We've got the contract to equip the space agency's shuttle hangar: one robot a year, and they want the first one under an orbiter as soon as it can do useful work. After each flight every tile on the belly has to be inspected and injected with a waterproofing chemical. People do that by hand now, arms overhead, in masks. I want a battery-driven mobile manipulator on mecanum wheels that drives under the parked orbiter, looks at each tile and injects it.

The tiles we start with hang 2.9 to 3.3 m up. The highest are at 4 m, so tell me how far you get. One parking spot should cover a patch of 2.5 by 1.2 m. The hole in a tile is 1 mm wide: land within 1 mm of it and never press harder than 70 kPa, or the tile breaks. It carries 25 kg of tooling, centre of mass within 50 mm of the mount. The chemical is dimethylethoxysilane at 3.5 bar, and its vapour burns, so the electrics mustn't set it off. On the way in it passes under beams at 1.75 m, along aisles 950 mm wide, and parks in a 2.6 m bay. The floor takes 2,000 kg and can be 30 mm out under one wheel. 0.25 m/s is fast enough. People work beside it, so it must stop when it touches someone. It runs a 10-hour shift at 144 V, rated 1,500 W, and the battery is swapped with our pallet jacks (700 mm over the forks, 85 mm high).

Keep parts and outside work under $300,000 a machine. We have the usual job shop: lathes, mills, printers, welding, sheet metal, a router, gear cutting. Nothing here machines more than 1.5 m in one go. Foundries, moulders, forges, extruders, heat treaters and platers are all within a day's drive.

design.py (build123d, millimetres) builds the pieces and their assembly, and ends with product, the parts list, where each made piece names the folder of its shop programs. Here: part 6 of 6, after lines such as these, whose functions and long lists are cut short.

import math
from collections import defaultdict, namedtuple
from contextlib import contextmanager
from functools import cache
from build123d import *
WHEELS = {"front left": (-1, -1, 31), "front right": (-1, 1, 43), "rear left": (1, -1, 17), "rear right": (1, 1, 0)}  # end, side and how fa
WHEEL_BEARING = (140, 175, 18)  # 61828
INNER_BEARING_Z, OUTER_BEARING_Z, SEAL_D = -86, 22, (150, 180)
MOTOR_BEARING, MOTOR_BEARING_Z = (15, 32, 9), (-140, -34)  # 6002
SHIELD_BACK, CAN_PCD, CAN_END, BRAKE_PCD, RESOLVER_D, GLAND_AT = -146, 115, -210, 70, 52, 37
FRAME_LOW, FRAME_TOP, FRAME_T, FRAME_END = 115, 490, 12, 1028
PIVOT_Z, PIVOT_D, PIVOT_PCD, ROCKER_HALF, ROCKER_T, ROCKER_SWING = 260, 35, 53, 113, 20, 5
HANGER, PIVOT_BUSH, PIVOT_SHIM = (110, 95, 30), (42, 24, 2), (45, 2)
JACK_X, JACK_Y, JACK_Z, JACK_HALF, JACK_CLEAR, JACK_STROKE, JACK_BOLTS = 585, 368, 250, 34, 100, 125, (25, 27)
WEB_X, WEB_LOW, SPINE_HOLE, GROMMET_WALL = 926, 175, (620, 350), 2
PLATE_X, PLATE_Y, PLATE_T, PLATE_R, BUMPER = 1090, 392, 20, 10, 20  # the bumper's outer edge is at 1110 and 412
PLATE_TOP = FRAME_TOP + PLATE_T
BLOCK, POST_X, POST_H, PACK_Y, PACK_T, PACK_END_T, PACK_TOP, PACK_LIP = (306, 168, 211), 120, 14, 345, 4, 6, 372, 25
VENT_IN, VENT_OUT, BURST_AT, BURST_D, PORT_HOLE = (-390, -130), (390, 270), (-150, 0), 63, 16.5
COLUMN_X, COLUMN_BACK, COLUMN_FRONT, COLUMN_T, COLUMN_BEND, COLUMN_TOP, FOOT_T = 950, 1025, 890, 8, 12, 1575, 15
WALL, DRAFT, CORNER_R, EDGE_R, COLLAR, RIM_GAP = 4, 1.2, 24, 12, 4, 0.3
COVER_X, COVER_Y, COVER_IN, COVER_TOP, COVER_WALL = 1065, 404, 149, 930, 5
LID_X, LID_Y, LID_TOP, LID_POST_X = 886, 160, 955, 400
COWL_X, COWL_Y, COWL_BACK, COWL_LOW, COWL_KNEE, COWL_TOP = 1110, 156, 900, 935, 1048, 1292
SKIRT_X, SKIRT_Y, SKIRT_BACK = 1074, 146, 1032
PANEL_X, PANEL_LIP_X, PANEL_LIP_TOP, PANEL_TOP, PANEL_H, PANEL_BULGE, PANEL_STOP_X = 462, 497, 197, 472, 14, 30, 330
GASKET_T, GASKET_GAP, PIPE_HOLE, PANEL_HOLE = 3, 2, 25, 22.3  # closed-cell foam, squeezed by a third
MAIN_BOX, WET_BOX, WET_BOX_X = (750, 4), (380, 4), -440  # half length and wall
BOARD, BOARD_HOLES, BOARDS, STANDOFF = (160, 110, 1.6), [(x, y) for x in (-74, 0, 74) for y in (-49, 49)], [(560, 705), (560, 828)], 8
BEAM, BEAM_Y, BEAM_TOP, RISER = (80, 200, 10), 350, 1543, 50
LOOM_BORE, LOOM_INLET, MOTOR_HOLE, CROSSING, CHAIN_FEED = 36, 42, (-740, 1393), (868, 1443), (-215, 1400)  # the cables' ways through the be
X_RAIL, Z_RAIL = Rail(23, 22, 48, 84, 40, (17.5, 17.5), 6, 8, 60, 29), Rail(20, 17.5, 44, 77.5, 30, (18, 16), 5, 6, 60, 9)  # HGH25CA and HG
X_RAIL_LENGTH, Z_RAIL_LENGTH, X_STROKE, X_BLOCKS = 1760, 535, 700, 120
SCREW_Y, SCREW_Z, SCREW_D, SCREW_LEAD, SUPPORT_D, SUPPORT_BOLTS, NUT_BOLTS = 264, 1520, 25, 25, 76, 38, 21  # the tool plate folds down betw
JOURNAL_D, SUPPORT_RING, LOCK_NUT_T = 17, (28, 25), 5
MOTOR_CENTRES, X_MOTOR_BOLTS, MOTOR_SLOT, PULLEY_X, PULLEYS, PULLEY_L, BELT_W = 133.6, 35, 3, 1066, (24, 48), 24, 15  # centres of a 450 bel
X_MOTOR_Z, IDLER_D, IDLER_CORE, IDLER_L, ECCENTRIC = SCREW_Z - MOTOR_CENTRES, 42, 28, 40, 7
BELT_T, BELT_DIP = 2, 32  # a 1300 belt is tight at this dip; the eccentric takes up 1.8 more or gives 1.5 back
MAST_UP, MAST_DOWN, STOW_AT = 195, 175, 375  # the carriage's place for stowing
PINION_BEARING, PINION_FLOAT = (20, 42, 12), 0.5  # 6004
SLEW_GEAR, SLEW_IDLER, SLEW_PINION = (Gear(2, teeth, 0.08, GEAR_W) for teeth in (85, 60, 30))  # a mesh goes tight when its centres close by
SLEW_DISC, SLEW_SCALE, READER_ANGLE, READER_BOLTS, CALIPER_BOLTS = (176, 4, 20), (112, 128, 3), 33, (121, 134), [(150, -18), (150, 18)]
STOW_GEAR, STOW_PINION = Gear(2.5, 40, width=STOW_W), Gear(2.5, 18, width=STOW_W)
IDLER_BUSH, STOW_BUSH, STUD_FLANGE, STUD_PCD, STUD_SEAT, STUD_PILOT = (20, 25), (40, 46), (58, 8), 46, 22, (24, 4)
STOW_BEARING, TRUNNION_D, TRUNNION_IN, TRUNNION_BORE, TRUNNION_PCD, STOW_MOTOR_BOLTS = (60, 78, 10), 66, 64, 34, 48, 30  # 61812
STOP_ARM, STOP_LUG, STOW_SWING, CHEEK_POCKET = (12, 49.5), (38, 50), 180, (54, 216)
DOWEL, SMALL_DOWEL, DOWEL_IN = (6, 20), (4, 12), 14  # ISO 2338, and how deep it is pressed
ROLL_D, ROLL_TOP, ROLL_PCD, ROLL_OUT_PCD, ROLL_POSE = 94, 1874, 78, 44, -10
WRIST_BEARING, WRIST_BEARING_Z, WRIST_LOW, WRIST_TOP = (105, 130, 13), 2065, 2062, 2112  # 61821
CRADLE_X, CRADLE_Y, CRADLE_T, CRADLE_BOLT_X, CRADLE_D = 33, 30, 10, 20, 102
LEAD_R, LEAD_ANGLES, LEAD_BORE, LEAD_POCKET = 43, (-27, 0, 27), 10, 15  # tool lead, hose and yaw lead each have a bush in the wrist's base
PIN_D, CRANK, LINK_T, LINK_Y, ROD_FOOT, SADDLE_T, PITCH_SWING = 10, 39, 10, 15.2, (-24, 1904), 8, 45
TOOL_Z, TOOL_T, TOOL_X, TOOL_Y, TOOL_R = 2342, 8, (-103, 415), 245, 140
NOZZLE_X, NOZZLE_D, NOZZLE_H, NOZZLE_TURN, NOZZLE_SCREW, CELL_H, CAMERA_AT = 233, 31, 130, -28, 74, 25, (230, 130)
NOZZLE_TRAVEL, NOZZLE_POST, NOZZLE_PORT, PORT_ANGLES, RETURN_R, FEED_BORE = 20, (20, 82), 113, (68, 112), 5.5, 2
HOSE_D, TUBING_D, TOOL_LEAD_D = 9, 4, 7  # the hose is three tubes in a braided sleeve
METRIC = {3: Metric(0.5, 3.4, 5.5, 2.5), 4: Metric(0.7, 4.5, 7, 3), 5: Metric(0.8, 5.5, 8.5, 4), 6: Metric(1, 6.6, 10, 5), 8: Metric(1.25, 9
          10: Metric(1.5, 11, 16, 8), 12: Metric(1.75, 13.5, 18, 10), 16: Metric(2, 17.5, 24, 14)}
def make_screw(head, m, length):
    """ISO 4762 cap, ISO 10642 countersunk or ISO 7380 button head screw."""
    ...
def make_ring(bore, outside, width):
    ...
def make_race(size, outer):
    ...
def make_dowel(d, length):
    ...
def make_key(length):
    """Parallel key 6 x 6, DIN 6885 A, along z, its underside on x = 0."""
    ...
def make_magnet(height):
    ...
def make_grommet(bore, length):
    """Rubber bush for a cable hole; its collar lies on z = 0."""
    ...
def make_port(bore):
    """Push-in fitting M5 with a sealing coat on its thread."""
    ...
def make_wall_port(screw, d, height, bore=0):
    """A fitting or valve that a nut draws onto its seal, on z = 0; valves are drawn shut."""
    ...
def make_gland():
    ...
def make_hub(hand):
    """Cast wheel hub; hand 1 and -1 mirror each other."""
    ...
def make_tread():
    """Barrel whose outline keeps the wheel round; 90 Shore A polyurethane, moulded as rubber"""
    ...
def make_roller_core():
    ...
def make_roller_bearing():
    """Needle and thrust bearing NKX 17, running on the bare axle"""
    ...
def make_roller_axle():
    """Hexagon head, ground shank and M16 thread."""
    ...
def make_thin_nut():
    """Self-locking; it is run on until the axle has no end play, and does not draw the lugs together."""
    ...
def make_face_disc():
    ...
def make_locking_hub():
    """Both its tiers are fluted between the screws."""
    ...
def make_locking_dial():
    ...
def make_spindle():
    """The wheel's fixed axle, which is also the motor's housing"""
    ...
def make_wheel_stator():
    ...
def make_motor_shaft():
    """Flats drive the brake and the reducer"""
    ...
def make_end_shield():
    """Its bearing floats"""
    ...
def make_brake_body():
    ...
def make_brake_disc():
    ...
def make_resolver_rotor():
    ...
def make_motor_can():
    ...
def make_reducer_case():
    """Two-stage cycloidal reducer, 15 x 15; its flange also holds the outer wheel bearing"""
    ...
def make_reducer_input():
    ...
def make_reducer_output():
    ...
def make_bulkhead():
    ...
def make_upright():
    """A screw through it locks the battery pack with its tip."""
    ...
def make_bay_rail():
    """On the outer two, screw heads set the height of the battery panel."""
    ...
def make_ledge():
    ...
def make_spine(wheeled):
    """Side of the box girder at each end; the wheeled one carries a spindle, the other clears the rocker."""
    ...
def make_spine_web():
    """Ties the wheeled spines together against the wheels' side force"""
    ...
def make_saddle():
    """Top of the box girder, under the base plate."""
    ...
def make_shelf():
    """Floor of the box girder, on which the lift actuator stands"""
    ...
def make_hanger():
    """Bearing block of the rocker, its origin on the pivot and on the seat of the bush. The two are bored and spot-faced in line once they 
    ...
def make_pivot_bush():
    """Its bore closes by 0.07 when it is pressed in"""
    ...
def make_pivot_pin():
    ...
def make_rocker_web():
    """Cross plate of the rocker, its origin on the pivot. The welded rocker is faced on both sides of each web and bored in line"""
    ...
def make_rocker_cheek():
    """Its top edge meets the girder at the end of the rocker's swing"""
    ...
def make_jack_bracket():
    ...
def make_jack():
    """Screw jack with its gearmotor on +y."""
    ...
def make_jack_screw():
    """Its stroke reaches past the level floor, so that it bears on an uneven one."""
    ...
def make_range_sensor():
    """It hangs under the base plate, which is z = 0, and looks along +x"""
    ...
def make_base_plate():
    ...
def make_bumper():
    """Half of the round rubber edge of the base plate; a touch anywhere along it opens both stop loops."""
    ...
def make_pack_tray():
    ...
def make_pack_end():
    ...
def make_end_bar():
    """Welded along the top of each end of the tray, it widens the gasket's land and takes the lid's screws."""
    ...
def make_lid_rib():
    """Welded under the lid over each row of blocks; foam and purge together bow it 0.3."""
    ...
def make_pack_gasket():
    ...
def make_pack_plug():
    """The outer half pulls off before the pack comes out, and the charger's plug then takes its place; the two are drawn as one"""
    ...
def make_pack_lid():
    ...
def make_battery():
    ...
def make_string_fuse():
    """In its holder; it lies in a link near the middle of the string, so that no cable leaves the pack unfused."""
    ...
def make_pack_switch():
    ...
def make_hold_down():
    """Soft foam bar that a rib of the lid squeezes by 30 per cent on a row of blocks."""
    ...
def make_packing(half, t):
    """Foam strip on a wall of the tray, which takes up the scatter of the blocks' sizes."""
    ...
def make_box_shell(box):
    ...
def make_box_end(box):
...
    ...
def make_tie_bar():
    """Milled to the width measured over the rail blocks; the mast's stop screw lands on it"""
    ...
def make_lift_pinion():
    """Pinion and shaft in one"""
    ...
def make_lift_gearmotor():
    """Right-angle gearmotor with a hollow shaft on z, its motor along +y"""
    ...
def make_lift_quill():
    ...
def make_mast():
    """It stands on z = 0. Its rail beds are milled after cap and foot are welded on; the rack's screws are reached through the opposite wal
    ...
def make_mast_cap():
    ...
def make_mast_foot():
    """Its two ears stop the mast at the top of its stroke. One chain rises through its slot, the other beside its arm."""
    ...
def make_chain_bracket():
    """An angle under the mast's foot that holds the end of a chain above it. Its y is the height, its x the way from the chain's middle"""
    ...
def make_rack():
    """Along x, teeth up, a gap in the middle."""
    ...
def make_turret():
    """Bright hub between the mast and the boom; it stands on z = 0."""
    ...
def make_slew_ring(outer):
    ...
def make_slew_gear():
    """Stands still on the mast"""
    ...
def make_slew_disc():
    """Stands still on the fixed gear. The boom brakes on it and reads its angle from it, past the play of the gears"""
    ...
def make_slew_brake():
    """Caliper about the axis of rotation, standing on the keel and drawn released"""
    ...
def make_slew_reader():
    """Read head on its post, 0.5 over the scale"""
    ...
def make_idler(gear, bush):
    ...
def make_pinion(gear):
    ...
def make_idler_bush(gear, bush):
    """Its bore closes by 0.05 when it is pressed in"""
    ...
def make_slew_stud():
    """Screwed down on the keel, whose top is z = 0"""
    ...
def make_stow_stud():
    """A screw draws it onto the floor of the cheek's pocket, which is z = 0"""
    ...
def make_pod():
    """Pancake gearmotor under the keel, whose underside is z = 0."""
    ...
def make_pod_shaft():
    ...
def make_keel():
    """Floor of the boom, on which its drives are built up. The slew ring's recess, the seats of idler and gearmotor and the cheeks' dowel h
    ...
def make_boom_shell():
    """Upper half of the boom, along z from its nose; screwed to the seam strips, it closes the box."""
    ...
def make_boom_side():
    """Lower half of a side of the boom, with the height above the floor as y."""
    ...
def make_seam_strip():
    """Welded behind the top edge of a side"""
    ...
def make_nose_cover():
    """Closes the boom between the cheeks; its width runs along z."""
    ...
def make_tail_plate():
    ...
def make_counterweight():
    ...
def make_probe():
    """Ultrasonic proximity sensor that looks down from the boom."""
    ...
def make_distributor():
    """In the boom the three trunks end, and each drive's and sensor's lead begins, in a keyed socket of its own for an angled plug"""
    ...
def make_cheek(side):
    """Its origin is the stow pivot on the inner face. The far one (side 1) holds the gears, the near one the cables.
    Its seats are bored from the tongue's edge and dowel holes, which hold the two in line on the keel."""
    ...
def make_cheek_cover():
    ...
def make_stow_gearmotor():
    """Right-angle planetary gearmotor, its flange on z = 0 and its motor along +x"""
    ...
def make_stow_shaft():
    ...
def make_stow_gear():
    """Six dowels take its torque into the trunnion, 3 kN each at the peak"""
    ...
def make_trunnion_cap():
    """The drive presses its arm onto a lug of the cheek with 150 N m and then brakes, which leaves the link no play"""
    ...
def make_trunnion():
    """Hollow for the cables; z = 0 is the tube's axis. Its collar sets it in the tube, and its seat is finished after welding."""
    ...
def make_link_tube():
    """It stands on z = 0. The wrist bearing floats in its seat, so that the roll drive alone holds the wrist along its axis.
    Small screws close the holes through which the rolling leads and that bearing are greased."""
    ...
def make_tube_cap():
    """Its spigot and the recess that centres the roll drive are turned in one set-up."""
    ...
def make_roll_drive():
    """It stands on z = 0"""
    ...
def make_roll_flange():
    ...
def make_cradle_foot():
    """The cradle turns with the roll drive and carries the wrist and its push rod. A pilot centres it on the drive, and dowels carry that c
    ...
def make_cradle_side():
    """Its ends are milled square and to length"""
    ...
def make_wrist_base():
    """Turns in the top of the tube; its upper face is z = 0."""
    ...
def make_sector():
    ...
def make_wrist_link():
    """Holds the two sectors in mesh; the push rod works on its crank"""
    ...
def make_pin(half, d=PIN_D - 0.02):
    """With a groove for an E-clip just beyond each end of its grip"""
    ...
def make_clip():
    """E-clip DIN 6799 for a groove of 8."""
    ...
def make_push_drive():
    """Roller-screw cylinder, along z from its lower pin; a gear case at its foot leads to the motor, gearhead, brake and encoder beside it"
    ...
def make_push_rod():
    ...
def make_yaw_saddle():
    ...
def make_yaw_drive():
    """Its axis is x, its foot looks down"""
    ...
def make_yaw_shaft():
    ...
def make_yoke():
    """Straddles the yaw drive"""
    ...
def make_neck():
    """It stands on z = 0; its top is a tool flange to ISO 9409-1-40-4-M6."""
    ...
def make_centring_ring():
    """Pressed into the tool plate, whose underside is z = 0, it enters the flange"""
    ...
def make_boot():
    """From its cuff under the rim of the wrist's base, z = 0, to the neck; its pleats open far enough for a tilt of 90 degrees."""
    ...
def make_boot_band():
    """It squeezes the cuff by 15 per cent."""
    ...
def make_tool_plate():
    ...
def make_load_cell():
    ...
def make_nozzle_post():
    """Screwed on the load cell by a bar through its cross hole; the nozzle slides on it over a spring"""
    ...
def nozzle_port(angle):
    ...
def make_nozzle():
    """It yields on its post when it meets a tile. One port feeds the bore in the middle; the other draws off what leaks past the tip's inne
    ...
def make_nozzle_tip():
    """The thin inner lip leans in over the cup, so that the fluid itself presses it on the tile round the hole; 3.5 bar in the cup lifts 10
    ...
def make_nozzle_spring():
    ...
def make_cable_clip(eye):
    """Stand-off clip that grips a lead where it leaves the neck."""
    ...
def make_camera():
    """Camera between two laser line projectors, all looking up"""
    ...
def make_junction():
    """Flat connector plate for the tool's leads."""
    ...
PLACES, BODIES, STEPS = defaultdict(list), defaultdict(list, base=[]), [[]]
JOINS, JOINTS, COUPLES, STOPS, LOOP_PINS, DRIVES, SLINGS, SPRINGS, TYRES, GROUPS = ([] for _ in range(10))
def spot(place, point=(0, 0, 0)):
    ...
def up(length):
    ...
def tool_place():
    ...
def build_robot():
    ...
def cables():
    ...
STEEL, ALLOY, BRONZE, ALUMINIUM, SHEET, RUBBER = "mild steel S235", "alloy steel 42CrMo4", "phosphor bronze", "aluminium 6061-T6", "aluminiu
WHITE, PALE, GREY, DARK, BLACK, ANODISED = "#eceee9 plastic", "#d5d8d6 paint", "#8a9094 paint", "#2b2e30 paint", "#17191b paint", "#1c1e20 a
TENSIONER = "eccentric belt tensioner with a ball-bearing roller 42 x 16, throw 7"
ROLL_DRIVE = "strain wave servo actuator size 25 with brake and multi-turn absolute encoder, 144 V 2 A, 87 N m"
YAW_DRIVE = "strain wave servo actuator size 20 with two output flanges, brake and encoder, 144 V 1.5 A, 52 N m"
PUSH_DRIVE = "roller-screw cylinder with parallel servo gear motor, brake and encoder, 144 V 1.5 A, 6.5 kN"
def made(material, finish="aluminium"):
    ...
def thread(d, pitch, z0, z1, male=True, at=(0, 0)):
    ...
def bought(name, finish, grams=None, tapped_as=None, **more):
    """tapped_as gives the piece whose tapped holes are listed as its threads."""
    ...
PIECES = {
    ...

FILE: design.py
    "Roll drive": bought(ROLL_DRIVE, "dark grey paint", 2200, make_roll_drive),
    "Roll flange": bought(ROLL_DRIVE, "steel", 400, make_roll_flange),
    "Push drive": bought(PUSH_DRIVE, "dark grey paint", 2200),
    "Push rod": bought(PUSH_DRIVE, "steel", 190),
    "Yaw drive": bought(YAW_DRIVE, "dark grey paint", 1000, make_yaw_drive),
    "Yaw shaft": bought(YAW_DRIVE, "steel", 500, make_yaw_shaft),
    "Boot": bought("pleated boot of coated fabric, 140 to 60", "#0e0f10 fabric", 300, material="fabric"),
    "Boot band": bought("band clamp 140", "stainless steel", 70),
    "Tool plate": made(ALUMINIUM, "#4c5556 anodised aluminium"),
    "Nozzle": made("stainless steel 303", "stainless steel"),
    "Nozzle post": made(BRONZE, "bronze"),
    "Nozzle spring": made("stainless steel 304", "stainless steel"),
    "Centring ring": made("stainless steel 303", "stainless steel"),
    "Cable clip": bought("stand-off cable clip for leads of 6 to 7, tapped M5", "black plastic", 10, lambda: make_cable_clip(TOOL_LEAD_D)),
    "Hose clip": bought("stand-off clip for a hose of 9, tapped M5", "black plastic", 10, lambda: make_cable_clip(HOSE_D)),
    "Load cell": bought("load cell 200 N, 10 V", "stainless steel", 250, make_load_cell, threads=[thread(12, 1.75, CELL_H + 12, CELL_H)]),
    "Nozzle tip": made("rubber FKM", "black rubber"),
    "Camera": bought("camera with two laser line projectors, 24 V 8 W", "black paint", 450),
    "Junction plate": bought("flat connector plate with keyed sockets, 24 V 2 A", "dark grey paint", 130, make_junction),
    "Spine web": made(STEEL, GREY),
    "End packing": made("foam", "dark grey foam"),
    "Side packing": made("foam", "dark grey foam"),
    "String fuse": bought("DC fuse 250 V 100 A in its holder", "grey plastic", 90),
    "Pack connector": bought("two-pole battery connector with two pilot contacts, both halves, 250 V 175 A", "grey plastic", 300),
    "Hose fitting": bought("push-in fitting M5 for 4 mm tube, stainless with FKM seal", "stainless steel", 4, threads=[thread(5, 0.8, 0, -4)]),
    "Purge inlet": bought("push-in bulkhead fitting M16x1.5 for 8 mm tube, stainless", "stainless steel", 35, threads=[thread(16, 1.5, 0, -12)]),
    "Vent inlet": bought("self-sealing air coupling M22x1.5, bore 15", "stainless steel", 90, threads=[thread(22, 1.5, 0, -12)]),
    "Vent outlet": bought("self-sealing air coupling M22x1.5, bore 15, with a sealed flow switch that closes at 60 l/min, 24 V 0.1 A", "stainless steel", 130, threads=[thread(22, 1.5, 0, -12)]),
    "Burst disc": bought("battery burst disc M63x1.5, opens at 50 mbar", "black plastic", 45, threads=[thread(BURST_D, 1.5, 0, -12)]),
    "Burst disc nut": bought("lock nut M63x1.5", "black plastic", 12, threads=[thread(BURST_D, 1.5, 6, 0, False)]),
    "Pack switch": bought("sealed purge pressure switch M5, 1 mbar, 24 V 1 A", "grey plastic", 40, threads=[thread(5, 0.8, 0, -4)]),
    "Relief valve": bought("relief valve M16x1.5 with spark arrester and flow-proof tapping, opens at 5 mbar, 50 l/min at 15 mbar", "stainless steel", 70, threads=[thread(16, 1.5, 0, -12)]),
    "Grommet 70": bought("rubber cable bush, bore 70", "black rubber", 25, material=RUBBER),
    "Grommet 36": bought("rubber cable bush, bore 36", "black rubber", 8, material=RUBBER),
    "Grommet 30": bought("rubber cable bush, bore 30", "black rubber", 4, material=RUBBER),
    "Beam grommet": bought("short rubber cable bush, bore 36", "black rubber", 5, material=RUBBER),
    "Grommet 10": bought("rubber cable bush, bore 10", "black rubber", 4, material=RUBBER),
    "Pipe seal": bought("sealing bush for a pipe of 22 in a hole of 25", "black rubber", 3, material=RUBBER),
    "Belt guard": made(SHEET, ANODISED),
    "Pinion guard": made(SHEET, ANODISED),
    "Tensioner": bought(TENSIONER, "zinc steel", 110),
    "Tensioner roller": bought(TENSIONER, "steel", 45),
    "Pulley washer": bought("extra large washer ISO 7094 M5", "steel", 4),
}


def folder_of(name):
    return name.lower().replace(" ", "_").replace("-", "_")


def listed(name):
    """The entry of a piece in the product's list."""
    if name not in PIECES:
        size, head, _ = name.split()
        return bought({"cap": "ISO4762", "sunk": "ISO10642", "button": "ISO7380"}[head] + " " + size, "stainless steel")
    entry = dict(PIECES[name])
    if "tapped_as" in entry:
        entry["threads"] = entry.get("threads", []) + [{"male": False, "d": h.tap, "pitch": METRIC[h.tap].pitch, "from": list(h.at), "to": list(Vector(h.at) + Vector(h.along) * h.thread)}
                                                       for h in entry.pop("tapped_as")().holes if h.tap]
    return entry if "bought" in entry else {"folder": folder_of(name)} | entry


if __name__ == "__main__":
    build_robot()
    assembly = Compound(children=[
        *[at * make_bulkhead() for at in PLACES["Bulkhead"]],  # Bulkhead
        *[at * make_bay_rail() for at in PLACES["Bay rail"]],  # Bay rail
        *[at * make_upright() for at in PLACES["Upright"]],  # Upright
        *[at * make_jack_bracket() for at in PLACES["Jack bracket"]],  # Jack bracket
        *[at * make_ledge() for at in PLACES["Ledge"]],  # Ledge
        *[at * make_spine(True) for at in PLACES["Wheel spine"]],  # Wheel spine
        *[at * make_spine(False) for at in PLACES["Rocker spine"]],  # Rocker spine
        *[at * make_shelf() for at in PLACES["Shelf"]],  # Shelf
        *[at * make_saddle() for at in PLACES["Saddle"]],  # Saddle
        *[at * make_hanger() for at in PLACES["Hanger"]],  # Hanger
        *[at * make_rocker_cheek() for at in PLACES["Rocker cheek"]],  # Rocker cheek
        *[at * make_rocker_web() for at in PLACES["Rocker web"]],  # Rocker web
        *[at * make_pivot_bush() for at in PLACES["Pivot bush"]],  # Pivot bush
        *[at * make_pivot_pin() for at in PLACES["Pivot pin"]],  # Pivot pin
        *[at * make_ring(PIVOT_D + 0.1, *PIVOT_SHIM) for at in PLACES["Pivot shim"]],  # Pivot shim
        *[at * make_base_plate() for at in PLACES["Base plate"]],  # Base plate
        *[at * make_bumper() for at in PLACES["Bumper"]],  # Bumper
        *[at * make_range_sensor() for at in PLACES["Range sensor"]],  # Range sensor
        *[at * make_post(COVER_TOP - COVER_WALL - PLATE_TOP) for at in PLACES["Cover post"]],  # Cover post
        *[at * make_post(LID_TOP - WALL - PLATE_TOP) for at in PLACES["Lid post"]],  # Lid post
        *[at * make_lift_actuator() for at in PLACES["Lift actuator"]],  # Lift actuator
        *[at * make_lift_rod() for at in PLACES["Lift rod"]],  # Lift rod
        *[at * make_column_foot() for at in PLACES["Column foot"]],  # Column foot
        *[at * make_column() for at in PLACES["Column"]],  # Column
        *[at * make_chain_post() for at in PLACES["Chain post"]],  # Chain post
        *[at * make_guide_plate() for at in PLACES["Guide plate"]],  # Guide plate
        *[at * make_guide_shim() for at in PLACES["Guide shim"]],  # Guide shim
        *[at * make_guide_bush() for at in PLACES["Guide bush"]],  # Guide bush
        *[at * make_guide_shaft() for at in PLACES["Guide shaft"]],  # Guide shaft
        *[at * make_skirt() for at in PLACES["Skirt"]],  # Skirt
        *[at * make_cowl() for at in PLACES["Cowl"]],  # Cowl
        *[at * make_near_cover() for at in PLACES["Near cover"]],  # Near cover
        *[at * make_far_cover() for at in PLACES["Far cover"]],  # Far cover
        *[at * make_centre_lid() for at in PLACES["Centre lid"]],  # Centre lid
        *[at * make_hood_lip() for at in PLACES["Hood lip"]],  # Hood lip
        *[at * make_hood() for at in PLACES["Hood"]],  # Hood
        *[at * make_panel() for at in PLACES["Battery panel"]],  # Battery panel
        *[at * make_stud(SKIRT_X - WALL - COLUMN_BACK) for at in PLACES["Skirt stud"]],  # Skirt stud
        *[at * make_stud(COWL_X - WALL - COLUMN_BACK) for at in PLACES["Cowl stud"]],  # Cowl stud
        *[at * make_magnet(PANEL_H - WALL) for at in PLACES["Lip magnet"]],  # Lip magnet
        *[at * make_magnet(PANEL_H - WALL - 1) for at in PLACES["Top magnet"]],  # Top magnet
        *[at * make_hub(1) for at in PLACES["Right hub"]],  # Right hub
        *[at * make_hub(-1) for at in PLACES["Left hub"]],  # Left hub
        *[at * make_tread() for at in PLACES["Tread"]],  # Tread
        *[at * make_roller_core() for at in PLACES["Roller core"]],  # Roller core
        *[at * make_roller_bearing() for at in PLACES["Roller bearing"]],  # Roller bearing
        *[at * make_roller_axle() for at in PLACES["Roller axle"]],  # Roller axle
        *[at * make_thin_nut() for at in PLACES["Axle nut"]],  # Axle nut
        *[at * make_face_disc() for at in PLACES["Face disc"]],  # Face disc
        *[at * make_locking_hub() for at in PLACES["Locking hub"]],  # Locking hub
        *[at * make_locking_dial() for at in PLACES["Locking dial"]],  # Locking dial
        *[at * make_spindle() for at in PLACES["Spindle"]],  # Spindle
        *[at * make_motor_shaft() for at in PLACES["Motor shaft"]],  # Motor shaft
        *[at * make_end_shield() for at in PLACES["End shield"]],  # End shield
        *[at * make_motor_can() for at in PLACES["Motor can"]],  # Motor can
        *[at * make_wheel_stator() for at in PLACES["Wheel stator"]],  # Wheel stator
        *[at * make_ring(20.04, 57, 50) for at in PLACES["Wheel rotor"]],  # Wheel rotor
        *[at * make_brake_body() for at in PLACES["Brake"]],  # Brake
        *[at * make_brake_disc() for at in PLACES["Brake disc"]],  # Brake disc
        *[at * make_ring(30, RESOLVER_D, 18) for at in PLACES["Resolver stator"]],  # Resolver stator
        *[at * make_resolver_rotor() for at in PLACES["Resolver rotor"]],  # Resolver rotor
        *[at * make_reducer_case() for at in PLACES["Reducer"]],  # Reducer
        *[at * make_reducer_input() for at in PLACES["Reducer input"]],  # Reducer input
        *[at * make_reducer_output() for at in PLACES["Reducer output"]],  # Reducer output
        *[at * make_ring(*SEAL_D, 12) for at in PLACES["Lip seal"]],  # Lip seal
        *[at * make_race(MOTOR_BEARING, False) for at in PLACES["Motor bearing inner ring"]],  # Motor bearing inner ring
        *[at * make_race(MOTOR_BEARING, True) for at in PLACES["Motor bearing outer ring"]],  # Motor bearing outer ring
        *[at * make_race(PINION_BEARING, False) for at in PLACES["Pinion bearing inner ring"]],  # Pinion bearing inner ring
        *[at * make_race(PINION_BEARING, True) for at in PLACES["Pinion bearing outer ring"]],  # Pinion bearing outer ring
        *[at * make_race(WHEEL_BEARING, False) for at in PLACES["Wheel bearing inner ring"]],  # Wheel bearing inner ring
        *[at * make_race(WHEEL_BEARING, True) for at in PLACES["Wheel bearing outer ring"]],  # Wheel bearing outer ring
        *[at * make_race(STOW_BEARING, False) for at in PLACES["Stow bearing inner ring"]],  # Stow bearing inner ring
        *[at * make_race(STOW_BEARING, True) for at in PLACES["Stow bearing outer ring"]],  # Stow bearing outer ring
        *[at * make_race(WRIST_BEARING, False) for at in PLACES["Wrist bearing inner ring"]],  # Wrist bearing inner ring
        *[at * make_race(WRIST_BEARING, True) for at in PLACES["Wrist bearing outer ring"]],  # Wrist bearing outer ring
        *[at * make_gland() for at in PLACES["Gland"]],  # Gland
        *[at * make_ring(16, 24, 5) for at in PLACES["Gland nut"]],  # Gland nut
        *[at * make_jack() for at in PLACES["Jack"]],  # Jack
        *[at * make_jack_screw() for at in PLACES["Jack screw"]],  # Jack screw
        *[at * make_pack_tray() for at in PLACES["Pack tray"]],  # Pack tray
        *[at * make_pack_end() for at in PLACES["Pack end"]],  # Pack end
        *[at * make_pack_lid() for at in PLACES["Pack lid"]],  # Pack lid
        *[at * make_end_bar() for at in PLACES["End bar"]],  # End bar
        *[at * make_lid_rib() for at in PLACES["Lid rib"]],  # Lid rib
        *[at * make_pack_gasket() for at in PLACES["Pack gasket"]],  # Pack gasket
        *[at * make_hold_down() for at in PLACES["Hold-down"]],  # Hold-down
        *[at * make_battery() for at in PLACES["Battery"]],  # Battery
        *[at * make_box_foot() for at in PLACES["Box foot"]],  # Box foot
        *[at * make_box_end(MAIN_BOX) for at in PLACES["Box end"]],  # Box end
        *[at * make_box_end(WET_BOX) for at in PLACES["Wet box end"]],  # Wet box end
        *[at * make_door_bar() for at in PLACES["Door bar"]],  # Door bar
        *[at * make_cooler_pad() for at in PLACES["Cooler pad"]],  # Cooler pad
        *[at * make_box_shell(MAIN_BOX) for at in PLACES["Main box shell"]],  # Main box shell
        *[at * make_door(MAIN_BOX) for at in PLACES["Main box door"]],  # Main box door
        *[at * make_door_gasket(MAIN_BOX) for at in PLACES["Main box gasket"]],  # Main box gasket
        *[at * make_box_shell(WET_BOX) for at in PLACES["Wet box shell"]],  # Wet box shell
        *[at * make_door(WET_BOX) for at in PLACES["Wet box door"]],  # Wet box door
        *[at * make_door_gasket(WET_BOX) for at in PLACES["Wet box gasket"]],  # Wet box gasket
        *[at * make_socket_plate() for at in PLACES["Socket plate"]],  # Socket plate
        *[at * make_socket_plate() for at in PLACES["Front socket plate"]],  # Front socket plate
        *[at * make_aerial() for at in PLACES["Aerial"]],  # Aerial
        *[at * make_ring(3, 4.2, STANDOFF) for at in PLACES["Standoff"]],  # Standoff
        *[at * make_safety_board() for at in PLACES["Safety board"]],  # Safety board
        *[at * make_stop_button() for at in PLACES["Stop button"]],  # Stop button
        *[at * make_ring(22, 30, 6) for at in PLACES["Button nut"]],  # Button nut
        *[at * make_panel_part(24, 45) for at in PLACES["Reset button"]],  # Reset button
        *[at * make_panel_part(16, 25) for at in PLACES["Wet box socket"]],  # Wet box socket
        *[at * make_unit("Isolator") for at in PLACES["Isolator"]],  # Isolator
        *[at * make_isolator_handle() for at in PLACES["Isolator handle"]],  # Isolator handle
        *[at * make_union() for at in PLACES["Bulkhead union"]],  # Bulkhead union
        *[at * make_union() for at in PLACES["Fill coupling"]],  # Fill coupling
        *[at * make_unit("Computer rack") for at in PLACES["Computer rack"]],  # Computer rack
        *[at * make_unit("Amplifier rack") for at in PLACES["Amplifier rack"]],  # Amplifier rack
        *[at * make_unit("Converter") for at in PLACES["Converter"]],  # Converter
        *[at * make_unit("Contactor") for at in PLACES["Contactor"]],  # Contactor
        *[at * make_unit("Pack fuse") for at in PLACES["Pack fuse"]],  # Pack fuse
        *[at * make_unit("Evaporator") for at in PLACES["Evaporator"]],  # Evaporator
        *[at * make_unit("Pressure switch") for at in PLACES["Pressure switch"]],  # Pressure switch
        *[at * make_unit("Fuse block") for at in PLACES["Fuse block"]],  # Fuse block
        *[at * make_unit("Precharge unit") for at in PLACES["Precharge unit"]],  # Precharge unit
        *[at * make_unit("Stop receiver") for at in PLACES["Stop receiver"]],  # Stop receiver
        *[at * make_unit("Purge controller") for at in PLACES["Purge controller"]],  # Purge controller
        *[at * make_unit("Brake relay") for at in PLACES["Brake relay"]],  # Brake relay
        *[at * make_unit("Shunt regulator") for at in PLACES["Shunt regulator"]],  # Shunt regulator
        *[at * make_unit("Door connector") for at in PLACES["Door connector"]],  # Door connector
        *[at * make_unit("Waste trap") for at in PLACES["Waste trap"]],  # Waste trap
        *[at * make_unit("Carbon filter") for at in PLACES["Carbon filter"]],  # Carbon filter
        *[at * make_unit("Sensor splitter") for at in PLACES["Sensor splitter"]],  # Sensor splitter
        *[at * make_unit("Dosing valve") for at in PLACES["Dosing valve"]],  # Dosing valve
        *[at * make_unit("Chemical tank") for at in PLACES["Chemical tank"]],  # Chemical tank
        *[at * make_unit("Metering pump") for at in PLACES["Metering pump"]],  # Metering pump

        *[at * make_unit("Suction pump") for at in PLACES["Suction pump"]],  # Suction pump
        *[at * make_unit("Valve block") for at in PLACES["Valve block"]],  # Valve block
        *[at * make_cooler() for at in PLACES["Cooler"]],  # Cooler
        *[at * make_tank() for at in PLACES["Nitrogen tank"]],  # Nitrogen tank
        *[at * make_tank_band() for at in PLACES["Tank band"]],  # Tank band
        *[at * make_beam(True) for at in PLACES["Near beam"]],  # Near beam
        *[at * make_beam(False) for at in PLACES["Far beam"]],  # Far beam
        *[at * make_deck_end(False) for at in PLACES["Deck end"]],  # Deck end
        *[at * make_deck_end(True) for at in PLACES["Motor end"]],  # Motor end
        *[at * make_riser() for at in PLACES["Riser"]],  # Riser
        *[at * make_head_plate() for at in PLACES["Head plate"]],  # Head plate
        *[at * make_chain_tray() for at in PLACES["Chain tray"]],  # Chain tray
        *[at * make_carriage_plate() for at in PLACES["Carriage plate"]],  # Carriage plate
        *[at * make_nut_hanger() for at in PLACES["Nut hanger"]],  # Nut hanger
        *[at * make_tow_arm() for at in PLACES["Tow arm"]],  # Tow arm
        *[at * make_mast() for at in PLACES["Mast"]],  # Mast
        *[at * make_mast_cap() for at in PLACES["Mast cap"]],  # Mast cap
        *[at * make_mast_foot() for at in PLACES["Mast foot"]],  # Mast foot
        *[at * make_chain_bracket() for at in PLACES["Chain bracket"]],  # Chain bracket
        *[at * make_side_plate(-1) for at in PLACES["Near side plate"]],  # Near side plate
        *[at * make_side_plate(1) for at in PLACES["Far side plate"]],  # Far side plate
        *[at * make_tie_bar() for at in PLACES["Tie bar"]],  # Tie bar
        *[at * make_hood_spacer() for at in PLACES["Hood spacer"]],  # Hood spacer
        *[at * make_buffer() for at in PLACES["Buffer"]],  # Buffer
        *[at * make_limit_switch() for at in PLACES["Limit switch"]],  # Limit switch
        *[at * make_rail(X_RAIL, X_RAIL_LENGTH) for at in PLACES["Deck rail"]],  # Deck rail
        *[at * make_rail_bed() for at in PLACES["Rail bed"]],  # Rail bed
        *[at * make_rail_block(X_RAIL) for at in PLACES["Deck block"]],  # Deck block
        *[at * make_rail(Z_RAIL, Z_RAIL_LENGTH) for at in PLACES["Mast rail"]],  # Mast rail
        *[at * make_rail_block(Z_RAIL) for at in PLACES["Mast block"]],  # Mast block
        *[at * make_ball_screw() for at in PLACES["Ball screw"]],  # Ball screw
        *[at * make_ball_nut() for at in PLACES["Ball nut"]],  # Ball nut
        *[at * make_screw_support() for at in PLACES["Screw support"]],  # Screw support
        *[at * make_ring(JOURNAL_D, *SUPPORT_RING) for at in PLACES["Support ring"]],  # Support ring
        *[at * make_screw_support() for at in PLACES["Floating support"]],  # Floating support
        *[at * make_ring(JOURNAL_D, *SUPPORT_RING) for at in PLACES["Floating ring"]],  # Floating ring
        *[at * make_lock_nut() for at in PLACES["Lock nut"]],  # Lock nut
        *[at * make_pulley(PULLEYS[1]) for at in PLACES["Large pulley"]],  # Large pulley
        *[at * make_pulley(PULLEYS[0]) for at in PLACES["Small pulley"]],  # Small pulley
        *[at * make_belt((PULLEYS[1], PULLEYS[1]), 2 * SCREW_Y, BELT_DIP) for at in PLACES["Link belt"]],  # Link belt
        *[at * make_belt(PULLEYS, MOTOR_CENTRES) for at in PLACES["Motor belt"]],  # Motor belt
        *[at * make_carriage_motor() for at in PLACES["Carriage motor"]],  # Carriage motor
        *[at * make_carriage_motor_shaft() for at in PLACES["Carriage motor shaft"]],  # Carriage motor shaft
        *[at * make_rack() for at in PLACES["Rack"]],  # Rack
        *[at * make_lift_pinion() for at in PLACES["Lift pinion"]],  # Lift pinion
        *[at * make_lift_gearmotor() for at in PLACES["Lift gearmotor"]],  # Lift gearmotor
        *[at * make_lift_quill() for at in PLACES["Lift quill"]],  # Lift quill
        *[at * make_key(40) for at in PLACES["Long key"]],  # Long key
        *[at * make_tall_chain(False) for at in PLACES["Tall chain"]],  # Tall chain
        *[at * make_tall_chain(True) for at in PLACES["Tall chain moving half"]],  # Tall chain moving half
        *[at * make_loop_chain(False) for at in PLACES["Loop chain"]],  # Loop chain
        *[at * make_loop_chain(True) for at in PLACES["Loop chain moving half"]],  # Loop chain moving half
        *[at * make_deck_chain(False) for at in PLACES["Deck chain"]],  # Deck chain
        *[at * make_deck_chain(True) for at in PLACES["Deck chain moving half"]],  # Deck chain moving half
        *[at * make_turret() for at in PLACES["Turret"]],  # Turret
        *[at * make_slew_ring(True) for at in PLACES["Slew ring outer"]],  # Slew ring outer
        *[at * make_slew_ring(False) for at in PLACES["Slew ring inner"]],  # Slew ring inner
        *[at * make_slew_gear() for at in PLACES["Slew gear"]],  # Slew gear
        *[at * make_slew_disc() for at in PLACES["Slew disc"]],  # Slew disc
        *[at * make_slew_brake() for at in PLACES["Slew brake"]],  # Slew brake
        *[at * make_ring(*SLEW_SCALE) for at in PLACES["Slew scale"]],  # Slew scale
        *[at * make_slew_reader() for at in PLACES["Slew reader"]],  # Slew reader
        *[at * make_idler(SLEW_IDLER, IDLER_BUSH) for at in PLACES["Slew idler"]],  # Slew idler
        *[at * make_pinion(SLEW_PINION) for at in PLACES["Slew pinion"]],  # Slew pinion
        *[at * make_stow_gear() for at in PLACES["Stow gear"]],  # Stow gear
        *[at * make_idler(STOW_GEAR, STOW_BUSH) for at in PLACES["Stow idler"]],  # Stow idler
        *[at * make_pinion(STOW_PINION) for at in PLACES["Stow pinion"]],  # Stow pinion
        *[at * make_slew_stud() for at in PLACES["Slew stud"]],  # Slew stud
        *[at * make_stow_stud() for at in PLACES["Stow stud"]],  # Stow stud
        *[at * make_sector() for at in PLACES["Sector"]],  # Sector
        *[at * make_pin(CRADLE_Y + CRADLE_T) for at in PLACES["Foot pin"]],  # Foot pin
        *[at * make_pin(LINK_Y + LINK_T) for at in PLACES["Link pin"]],  # Link pin
        *[at * make_idler_bush(SLEW_IDLER, IDLER_BUSH) for at in PLACES["Idler bush"]],  # Idler bush
        *[at * make_idler_bush(STOW_GEAR, STOW_BUSH) for at in PLACES["Stow bush"]],  # Stow bush
        *[at * make_wrist_link() for at in PLACES["Wrist link"]],  # Wrist link
        *[at * make_ring(8.4, 24, 2) for at in PLACES["Large washer"]],  # Large washer
        *[at * make_dowel(*DOWEL) for at in PLACES["Dowel"]],  # Dowel
        *[at * make_dowel(*SMALL_DOWEL) for at in PLACES["Small dowel"]],  # Small dowel
        *[at * make_clip() for at in PLACES["E-clip"]],  # E-clip
        *[at * make_pod() for at in PLACES["Slew gearmotor"]],  # Slew gearmotor
        *[at * make_pod_shaft() for at in PLACES["Slew shaft"]],  # Slew shaft
        *[at * make_stow_gearmotor() for at in PLACES["Stow gearmotor"]],  # Stow gearmotor
        *[at * make_stow_shaft() for at in PLACES["Stow shaft"]],  # Stow shaft
        *[at * make_distributor() for at in PLACES["Distributor"]],  # Distributor
        *[at * make_probe() for at in PLACES["Proximity sensor"]],  # Proximity sensor
        *[at * make_keel() for at in PLACES["Keel"]],  # Keel
        *[at * make_tail_plate() for at in PLACES["Tail plate"]],  # Tail plate
        *[at * make_cheek(1) for at in PLACES["Gear cheek"]],  # Gear cheek
        *[at * make_cheek(-1) for at in PLACES["Cable cheek"]],  # Cable cheek
        *[at * make_boom_shell() for at in PLACES["Boom shell"]],  # Boom shell
        *[at * make_boom_side() for at in PLACES["Boom side"]],  # Boom side
        *[at * make_seam_strip() for at in PLACES["Seam strip"]],  # Seam strip
        *[at * make_nose_cover() for at in PLACES["Nose cover"]],  # Nose cover
        *[at * make_cheek_cover() for at in PLACES["Cheek cover"]],  # Cheek cover
        *[at * make_counterweight() for at in PLACES["Counterweight"]],  # Counterweight
        *[at * make_link_tube() for at in PLACES["Link tube"]],  # Link tube
        *[at * make_trunnion() for at in PLACES["Trunnion"]],  # Trunnion
        *[at * make_trunnion_cap() for at in PLACES["Trunnion cap"]],  # Trunnion cap
        *[at * make_tube_cap() for at in PLACES["Tube cap"]],  # Tube cap
        *[at * make_cradle_foot() for at in PLACES["Cradle foot"]],  # Cradle foot
        *[at * make_cradle_side() for at in PLACES["Cradle side"]],  # Cradle side
        *[at * make_wrist_base() for at in PLACES["Wrist base"]],  # Wrist base
        *[at * make_yaw_saddle() for at in PLACES["Yaw saddle"]],  # Yaw saddle
        *[at * make_yoke() for at in PLACES["Yoke"]],  # Yoke
        *[at * make_neck() for at in PLACES["Neck"]],  # Neck
        *[at * make_roll_drive() for at in PLACES["Roll drive"]],  # Roll drive
        *[at * make_roll_flange() for at in PLACES["Roll flange"]],  # Roll flange
        *[at * make_push_drive() for at in PLACES["Push drive"]],  # Push drive
        *[at * make_push_rod() for at in PLACES["Push rod"]],  # Push rod
        *[at * make_yaw_drive() for at in PLACES["Yaw drive"]],  # Yaw drive
        *[at * make_yaw_shaft() for at in PLACES["Yaw shaft"]],  # Yaw shaft
        *[at * make_boot() for at in PLACES["Boot"]],  # Boot
        *[at * make_boot_band() for at in PLACES["Boot band"]],  # Boot band
        *[at * make_tool_plate() for at in PLACES["Tool plate"]],  # Tool plate
        *[at * make_nozzle() for at in PLACES["Nozzle"]],  # Nozzle
        *[at * make_nozzle_post() for at in PLACES["Nozzle post"]],  # Nozzle post
        *[at * make_nozzle_spring() for at in PLACES["Nozzle spring"]],  # Nozzle spring
        *[at * make_centring_ring() for at in PLACES["Centring ring"]],  # Centring ring
        *[at * make_cable_clip(TOOL_LEAD_D) for at in PLACES["Cable clip"]],  # Cable clip
        *[at * make_cable_clip(HOSE_D) for at in PLACES["Hose clip"]],  # Hose clip
        *[at * make_load_cell() for at in PLACES["Load cell"]],  # Load cell
        *[at * make_nozzle_tip() for at in PLACES["Nozzle tip"]],  # Nozzle tip
        *[at * make_camera() for at in PLACES["Camera"]],  # Camera
        *[at * make_junction() for at in PLACES["Junction plate"]],  # Junction plate
        *[at * make_spine_web() for at in PLACES["Spine web"]],  # Spine web
        *[at * make_packing(2 * BLOCK[1] - 10, 4) for at in PLACES["End packing"]],  # End packing
        *[at * make_packing(1.5 * BLOCK[0] - 10, 7) for at in PLACES["Side packing"]],  # Side packing
        *[at * make_string_fuse() for at in PLACES["String fuse"]],  # String fuse
        *[at * make_pack_plug() for at in PLACES["Pack connector"]],  # Pack connector
        *[at * make_port(2.5) for at in PLACES["Hose fitting"]],  # Hose fitting
        *[at * make_wall_port(16, 24, 16, 6) for at in PLACES["Purge inlet"]],  # Purge inlet
        *[at * make_pack_switch() for at in PLACES["Pack switch"]],  # Pack switch
        *[at * make_wall_port(16, 30, 22) for at in PLACES["Relief valve"]],  # Relief valve
        *[at * make_wall_port(22, 32, 28) for at in PLACES["Vent inlet"]],  # Vent inlet
        *[at * make_wall_port(22, 36, 40) for at in PLACES["Vent outlet"]],  # Vent outlet
        *[at * make_wall_port(BURST_D, 76, 12) for at in PLACES["Burst disc"]],  # Burst disc
        *[at * make_ring(BURST_D, 75, 6) for at in PLACES["Burst disc nut"]],  # Burst disc nut
        *[at * make_grommet(70, PLATE_T + FRAME_T) for at in PLACES["Grommet 70"]],  # Grommet 70
        *[at * make_grommet(36, PLATE_T) for at in PLACES["Grommet 36"]],  # Grommet 36
        *[at * make_grommet(30, FRAME_T) for at in PLACES["Grommet 30"]],  # Grommet 30
        *[at * make_grommet(LOOM_BORE, BEAM[2]) for at in PLACES["Beam grommet"]],  # Beam grommet
        *[at * make_grommet(LEAD_BORE, WRIST_TOP - WRIST_LOW - LEAD_POCKET) for at in PLACES["Grommet 10"]],  # Grommet 10
        *[at * make_grommet(PIPE_HOLE - 2 * GROMMET_WALL, 10) for at in PLACES["Pipe seal"]],  # Pipe seal
        *[at * make_belt_guard() for at in PLACES["Belt guard"]],  # Belt guard
        *[at * make_pinion_guard() for at in PLACES["Pinion guard"]],  # Pinion guard
        *[at * make_tensioner() for at in PLACES["Tensioner"]],  # Tensioner
        *[at * make_ring(IDLER_CORE + 0.1, IDLER_D, BELT_W + 1) for at in PLACES["Tensioner roller"]],  # Tensioner roller
        *[at * make_ring(5.5, 18, 2) for at in PLACES["Pulley washer"]],  # Pulley washer
        *[at * make_screw("button", 4, 10) for at in PLACES["M4x10 button screw"]],  # M4x10 button screw
        *[at * make_screw("button", 4, 12) for at in PLACES["M4x12 button screw"]],  # M4x12 button screw
        *[at * make_screw("button", 5, 10) for at in PLACES["M5x10 button screw"]],  # M5x10 button screw
        *[at * make_screw("button", 5, 16) for at in PLACES["M5x16 button screw"]],  # M5x16 button screw
        *[at * make_screw("button", 6, 16) for at in PLACES["M6x16 button screw"]],  # M6x16 button screw
        *[at * make_screw("button", 6, 40) for at in PLACES["M6x40 button screw"]],  # M6x40 button screw
        *[at * make_screw("cap", 3, 8) for at in PLACES["M3x8 cap screw"]],  # M3x8 cap screw
        *[at * make_screw("cap", 4, 6) for at in PLACES["M4x6 cap screw"]],  # M4x6 cap screw
        *[at * make_screw("cap", 4, 10) for at in PLACES["M4x10 cap screw"]],  # M4x10 cap screw
        *[at * make_screw("cap", 4, 30) for at in PLACES["M4x30 cap screw"]],  # M4x30 cap screw
        *[at * make_screw("cap", 4, 35) for at in PLACES["M4x35 cap screw"]],  # M4x35 cap screw
        *[at * make_screw("cap", 5, 12) for at in PLACES["M5x12 cap screw"]],  # M5x12 cap screw
        *[at * make_screw("cap", 5, 16) for at in PLACES["M5x16 cap screw"]],  # M5x16 cap screw
        *[at * make_screw("cap", 5, 20) for at in PLACES["M5x20 cap screw"]],  # M5x20 cap screw
        *[at * make_screw("cap", 5, 25) for at in PLACES["M5x25 cap screw"]],  # M5x25 cap screw
        *[at * make_screw("cap", 5, 70) for at in PLACES["M5x70 cap screw"]],  # M5x70 cap screw
        *[at * make_screw("cap", 6, 12) for at in PLACES["M6x12 cap screw"]],  # M6x12 cap screw
        *[at * make_screw("cap", 6, 16) for at in PLACES["M6x16 cap screw"]],  # M6x16 cap screw
        *[at * make_screw("cap", 6, 20) for at in PLACES["M6x20 cap screw"]],  # M6x20 cap screw
        *[at * make_screw("cap", 6, 25) for at in PLACES["M6x25 cap screw"]],  # M6x25 cap screw
        *[at * make_screw("cap", 6, 30) for at in PLACES["M6x30 cap screw"]],  # M6x30 cap screw
        *[at * make_screw("cap", 6, 60) for at in PLACES["M6x60 cap screw"]],  # M6x60 cap screw
        *[at * make_screw("cap", 8, 16) for at in PLACES["M8x16 cap screw"]],  # M8x16 cap screw
        *[at * make_screw("cap", 8, 20) for at in PLACES["M8x20 cap screw"]],  # M8x20 cap screw
        *[at * make_screw("cap", 8, 25) for at in PLACES["M8x25 cap screw"]],  # M8x25 cap screw
        *[at * make_screw("cap", 8, 30) for at in PLACES["M8x30 cap screw"]],  # M8x30 cap screw
        *[at * make_screw("cap", 8, 35) for at in PLACES["M8x35 cap screw"]],  # M8x35 cap screw
        *[at * make_screw("cap", 8, 40) for at in PLACES["M8x40 cap screw"]],  # M8x40 cap screw
        *[at * make_screw("cap", 8, 50) for at in PLACES["M8x50 cap screw"]],  # M8x50 cap screw
        *[at * make_screw("cap", 8, 70) for at in PLACES["M8x70 cap screw"]],  # M8x70 cap screw
        *[at * make_screw("cap", 10, 16) for at in PLACES["M10x16 cap screw"]],  # M10x16 cap screw
        *[at * make_screw("cap", 10, 25) for at in PLACES["M10x25 cap screw"]],  # M10x25 cap screw
        *[at * make_screw("cap", 10, 30) for at in PLACES["M10x30 cap screw"]],  # M10x30 cap screw
        *[at * make_screw("cap", 10, 45) for at in PLACES["M10x45 cap screw"]],  # M10x45 cap screw
        *[at * make_screw("cap", 12, 40) for at in PLACES["M12x40 cap screw"]],  # M12x40 cap screw
        *[at * make_screw("cap", 16, 45) for at in PLACES["M16x45 cap screw"]],  # M16x45 cap screw
        *[at * make_screw("sunk", 3, 6) for at in PLACES["M3x6 sunk screw"]],  # M3x6 sunk screw
        *[at * make_screw("button", 4, 8) for at in PLACES["M4x8 button screw"]],  # M4x8 button screw
        *[at * make_screw("sunk", 5, 16) for at in PLACES["M5x16 sunk screw"]],  # M5x16 sunk screw
        *[at * make_screw("sunk", 5, 20) for at in PLACES["M5x20 sunk screw"]],  # M5x20 sunk screw
        *[at * make_screw("sunk", 5, 60) for at in PLACES["M5x60 sunk screw"]],  # M5x60 sunk screw
        *[at * make_screw("sunk", 6, 12) for at in PLACES["M6x12 sunk screw"]],  # M6x12 sunk screw
        *[at * make_screw("sunk", 6, 16) for at in PLACES["M6x16 sunk screw"]],  # M6x16 sunk screw
        *[at * make_screw("sunk", 6, 20) for at in PLACES["M6x20 sunk screw"]],  # M6x20 sunk screw
        *[at * make_screw("sunk", 6, 25) for at in PLACES["M6x25 sunk screw"]],  # M6x25 sunk screw
        *[at * make_screw("sunk", 6, 30) for at in PLACES["M6x30 sunk screw"]],  # M6x30 sunk screw
        *[at * make_screw("sunk", 6, 40) for at in PLACES["M6x40 sunk screw"]],  # M6x40 sunk screw
        *[at * make_screw("sunk", 10, 25) for at in PLACES["M10x25 sunk screw"]],  # M10x25 sunk screw
    ])

    nozzle = PLACES["Nozzle"][0]
    product = {
        "name": "Tessellator",
        "yearly": 1,
        "pieces": {name: listed(name) for name in PLACES},
        "bodies": dict(BODIES),
        "joins": JOINS,
        "joints": JOINTS,
        "stops": STOPS,
        "loops": LOOP_PINS,
        "couples": COUPLES,
        "slings": SLINGS,
        "springs": SPRINGS,
        "drives": DRIVES,
        "rolls": {"along": [1, 0, 0], "wheels": TYRES},
        "tools": [{"on": "Tool plate-1", "at": spot(tool_place(), (0, 0, TOOL_Z + TOOL_T)), "payload_kg": 25}],
        # Supply rails
        #   144 V: twelve gel blocks in series, 104 Ah, with a 100 A fuse within the string; by the pack's connector, the 80 A fuse, the isolator, two 100 A contactors
        #     in series and then the inrush limiter to the three amplifier racks and the shunt regulator; 10 A on average while it works, 75 A at most.
        #     The limiter's bypass falls open with the contactors. At each reset it charges the racks with 3 A, closes, and only then lets the amplifiers start.
        #   24 V: two 500 W converters behind the isolator, each on a 6 A fuse, 40 A together. Each branch has its own fuse: computers 10 A (15), amplifiers 2 A (3), brakes 6 A (10),
        #     pumps and valves 4 A (6) by the third contactor, fans 1.5 A (2), receiver, safety boards and range sensors 1.6 A (3), the scanner's socket (2).
        #   Over a shift the 24 V side takes 580 W from the pack and the drives, which mostly stand on their brakes, 350 W: 10 hours use 9.3 of the 10.8 kWh that the blocks give.
        # Charging: only off the robot, through the pack's one connector. The charger's blower is coupled to the vent inlet and a duct to the vent outlet, whose flow switch
        #   closes the connector's pilot contacts at 60 l/min (IEC 62485-2 asks 50 on boost); without that flow the charger gives no current.
        # Drives, each on its own 15 A amplifier with its own brake output; one cable carries motor, brake and resolver or encoder.
        #   An amplifier lifts its brake only once it holds the load.
        #   rack 1: four wheels (3.5 A, 10 at peak) and two lift actuators (4 A, 8 at peak), from the sockets at each end of the main box.
        #   rack 2: four jacks (2 A); the carriage (4 A, 10 at peak) through the tall chain; the second lift (4 A, 7 at peak) through that and the deck chain.
        #   rack 3: rotation (2 A), its caliper and the stow link (1.5 A) by the boom trunk, 13 cores of 0.5 mm2 in 10; roll (2 A), pitch and yaw (1.5 A) by the wrist trunk,
        #     16 cores in 11. Their encoders come by the signal trunk, 11. All three run unbroken to the boom's distributor, and a hybrid lead of 8 from there to each drive.
        # Sensors: the boom's ring scale, proximity sensor, load cell, camera and projectors reach the computers by the signal trunk, which feeds the dosing valve too;
        #   the limit switches have a lead of their own, and the cooler fans are fed along their heat pipes. Eight range sensors look all round: with anything within 0.5 m,
        #   which clears the hood and the panels, the base creeps at 60 mm/s, from which it stops in 5 of the bumper's 10 mm.
        # Stop circuit: each of two loops runs through both stop buttons, both bumpers and the pendant's receiver, whose aerial sits on a socket. With the computers' watchdog
        #   and the purge switches of main box and pack they hold the motion board. Each of its two outputs feeds one contactor and one brake relay. The relays' contacts lie in series
        #   in the 24 V of all brakes, and each opens one channel of the racks' safe torque off; what the motors then feed back goes into the shunt regulator.
        #   The injection board is held by the contactors' auxiliary contacts and the wet box's purge switch, and feeds the third contactor and the dosing valve.
        #   After a stop the reset button must be pressed, and it works only if the mirror contacts of contactors and relays show them open.
        # Purge: the cylinder's regulator gives 3.5 bar to the valve block and to the purge controller, which needs no current. For 12 minutes it flushes the main box with 45 l/min,
        #   the wet box with 25 and the pack with 8, over four volumes each; its timer runs only while the relief valves' tappings prove those flows. Then it holds 5 mbar with 0.8 l/min each
        #   and closes its permit contact. That feeds the isolator's undervoltage release by a 2 A fuse ahead of it: the isolator cannot be closed before, and drops out
        #   when an enclosure loses its pressure. One flush and 10 hours take 2380 of the cylinder's 2600 l.
        "cables": cables(),
        "order": STEPS[0],
        "show": [{"move": {"roll": 400}, "seconds": 0.9},
                 {"move": {f"{name} jack": JACK_CLEAR for name in WHEELS}, "seconds": 0.4},
                 {"move": {"deck": 350, "mast": 100}, "seconds": 0.8},
                 {"move": {"carriage": -350, "boom": -50, "link": 0, "wrist roll": 50, "pitch": -8, "yaw": 15}, "seconds": 1},
                 {"move": {"mast": 170, "nozzle": 10}, "seconds": 0.3},
                 {"move": {"mast": 100, "nozzle": 0}, "seconds": 0.3},
                 {"move": {"carriage": 350, "boom": 60, "link": 0, "wrist roll": -60, "pitch": 0, "yaw": -15}, "seconds": 1.1},
                 {"move": {"mast": 170, "nozzle": 10}, "seconds": 0.3},
                 {"move": {"mast": 100, "nozzle": 0}, "seconds": 0.3},
                 {"move": {"mast": MAST_UP, "carriage": STOW_AT, "boom": 0, "wrist roll": -ROLL_POSE, "yaw": 0}, "seconds": 0.6},
                 {"move": {"link": STOW_SWING}, "seconds": 1},
                 {"move": {"deck": 50, "mast": -MAST_DOWN}, "seconds": 0.8}],
        "spec": {"grams": 1700000, "volts": 144, "watts": 1500, "run_hours": 10,
                 "flows": [{"of": "dimethylethoxysilane", "bar": 3.5, "bore": FEED_BORE, "in": spot(nozzle * nozzle_port(PORT_ANGLES[0]), up(10)), "out": spot(nozzle, up(NOZZLE_H + 3))}]},
    }
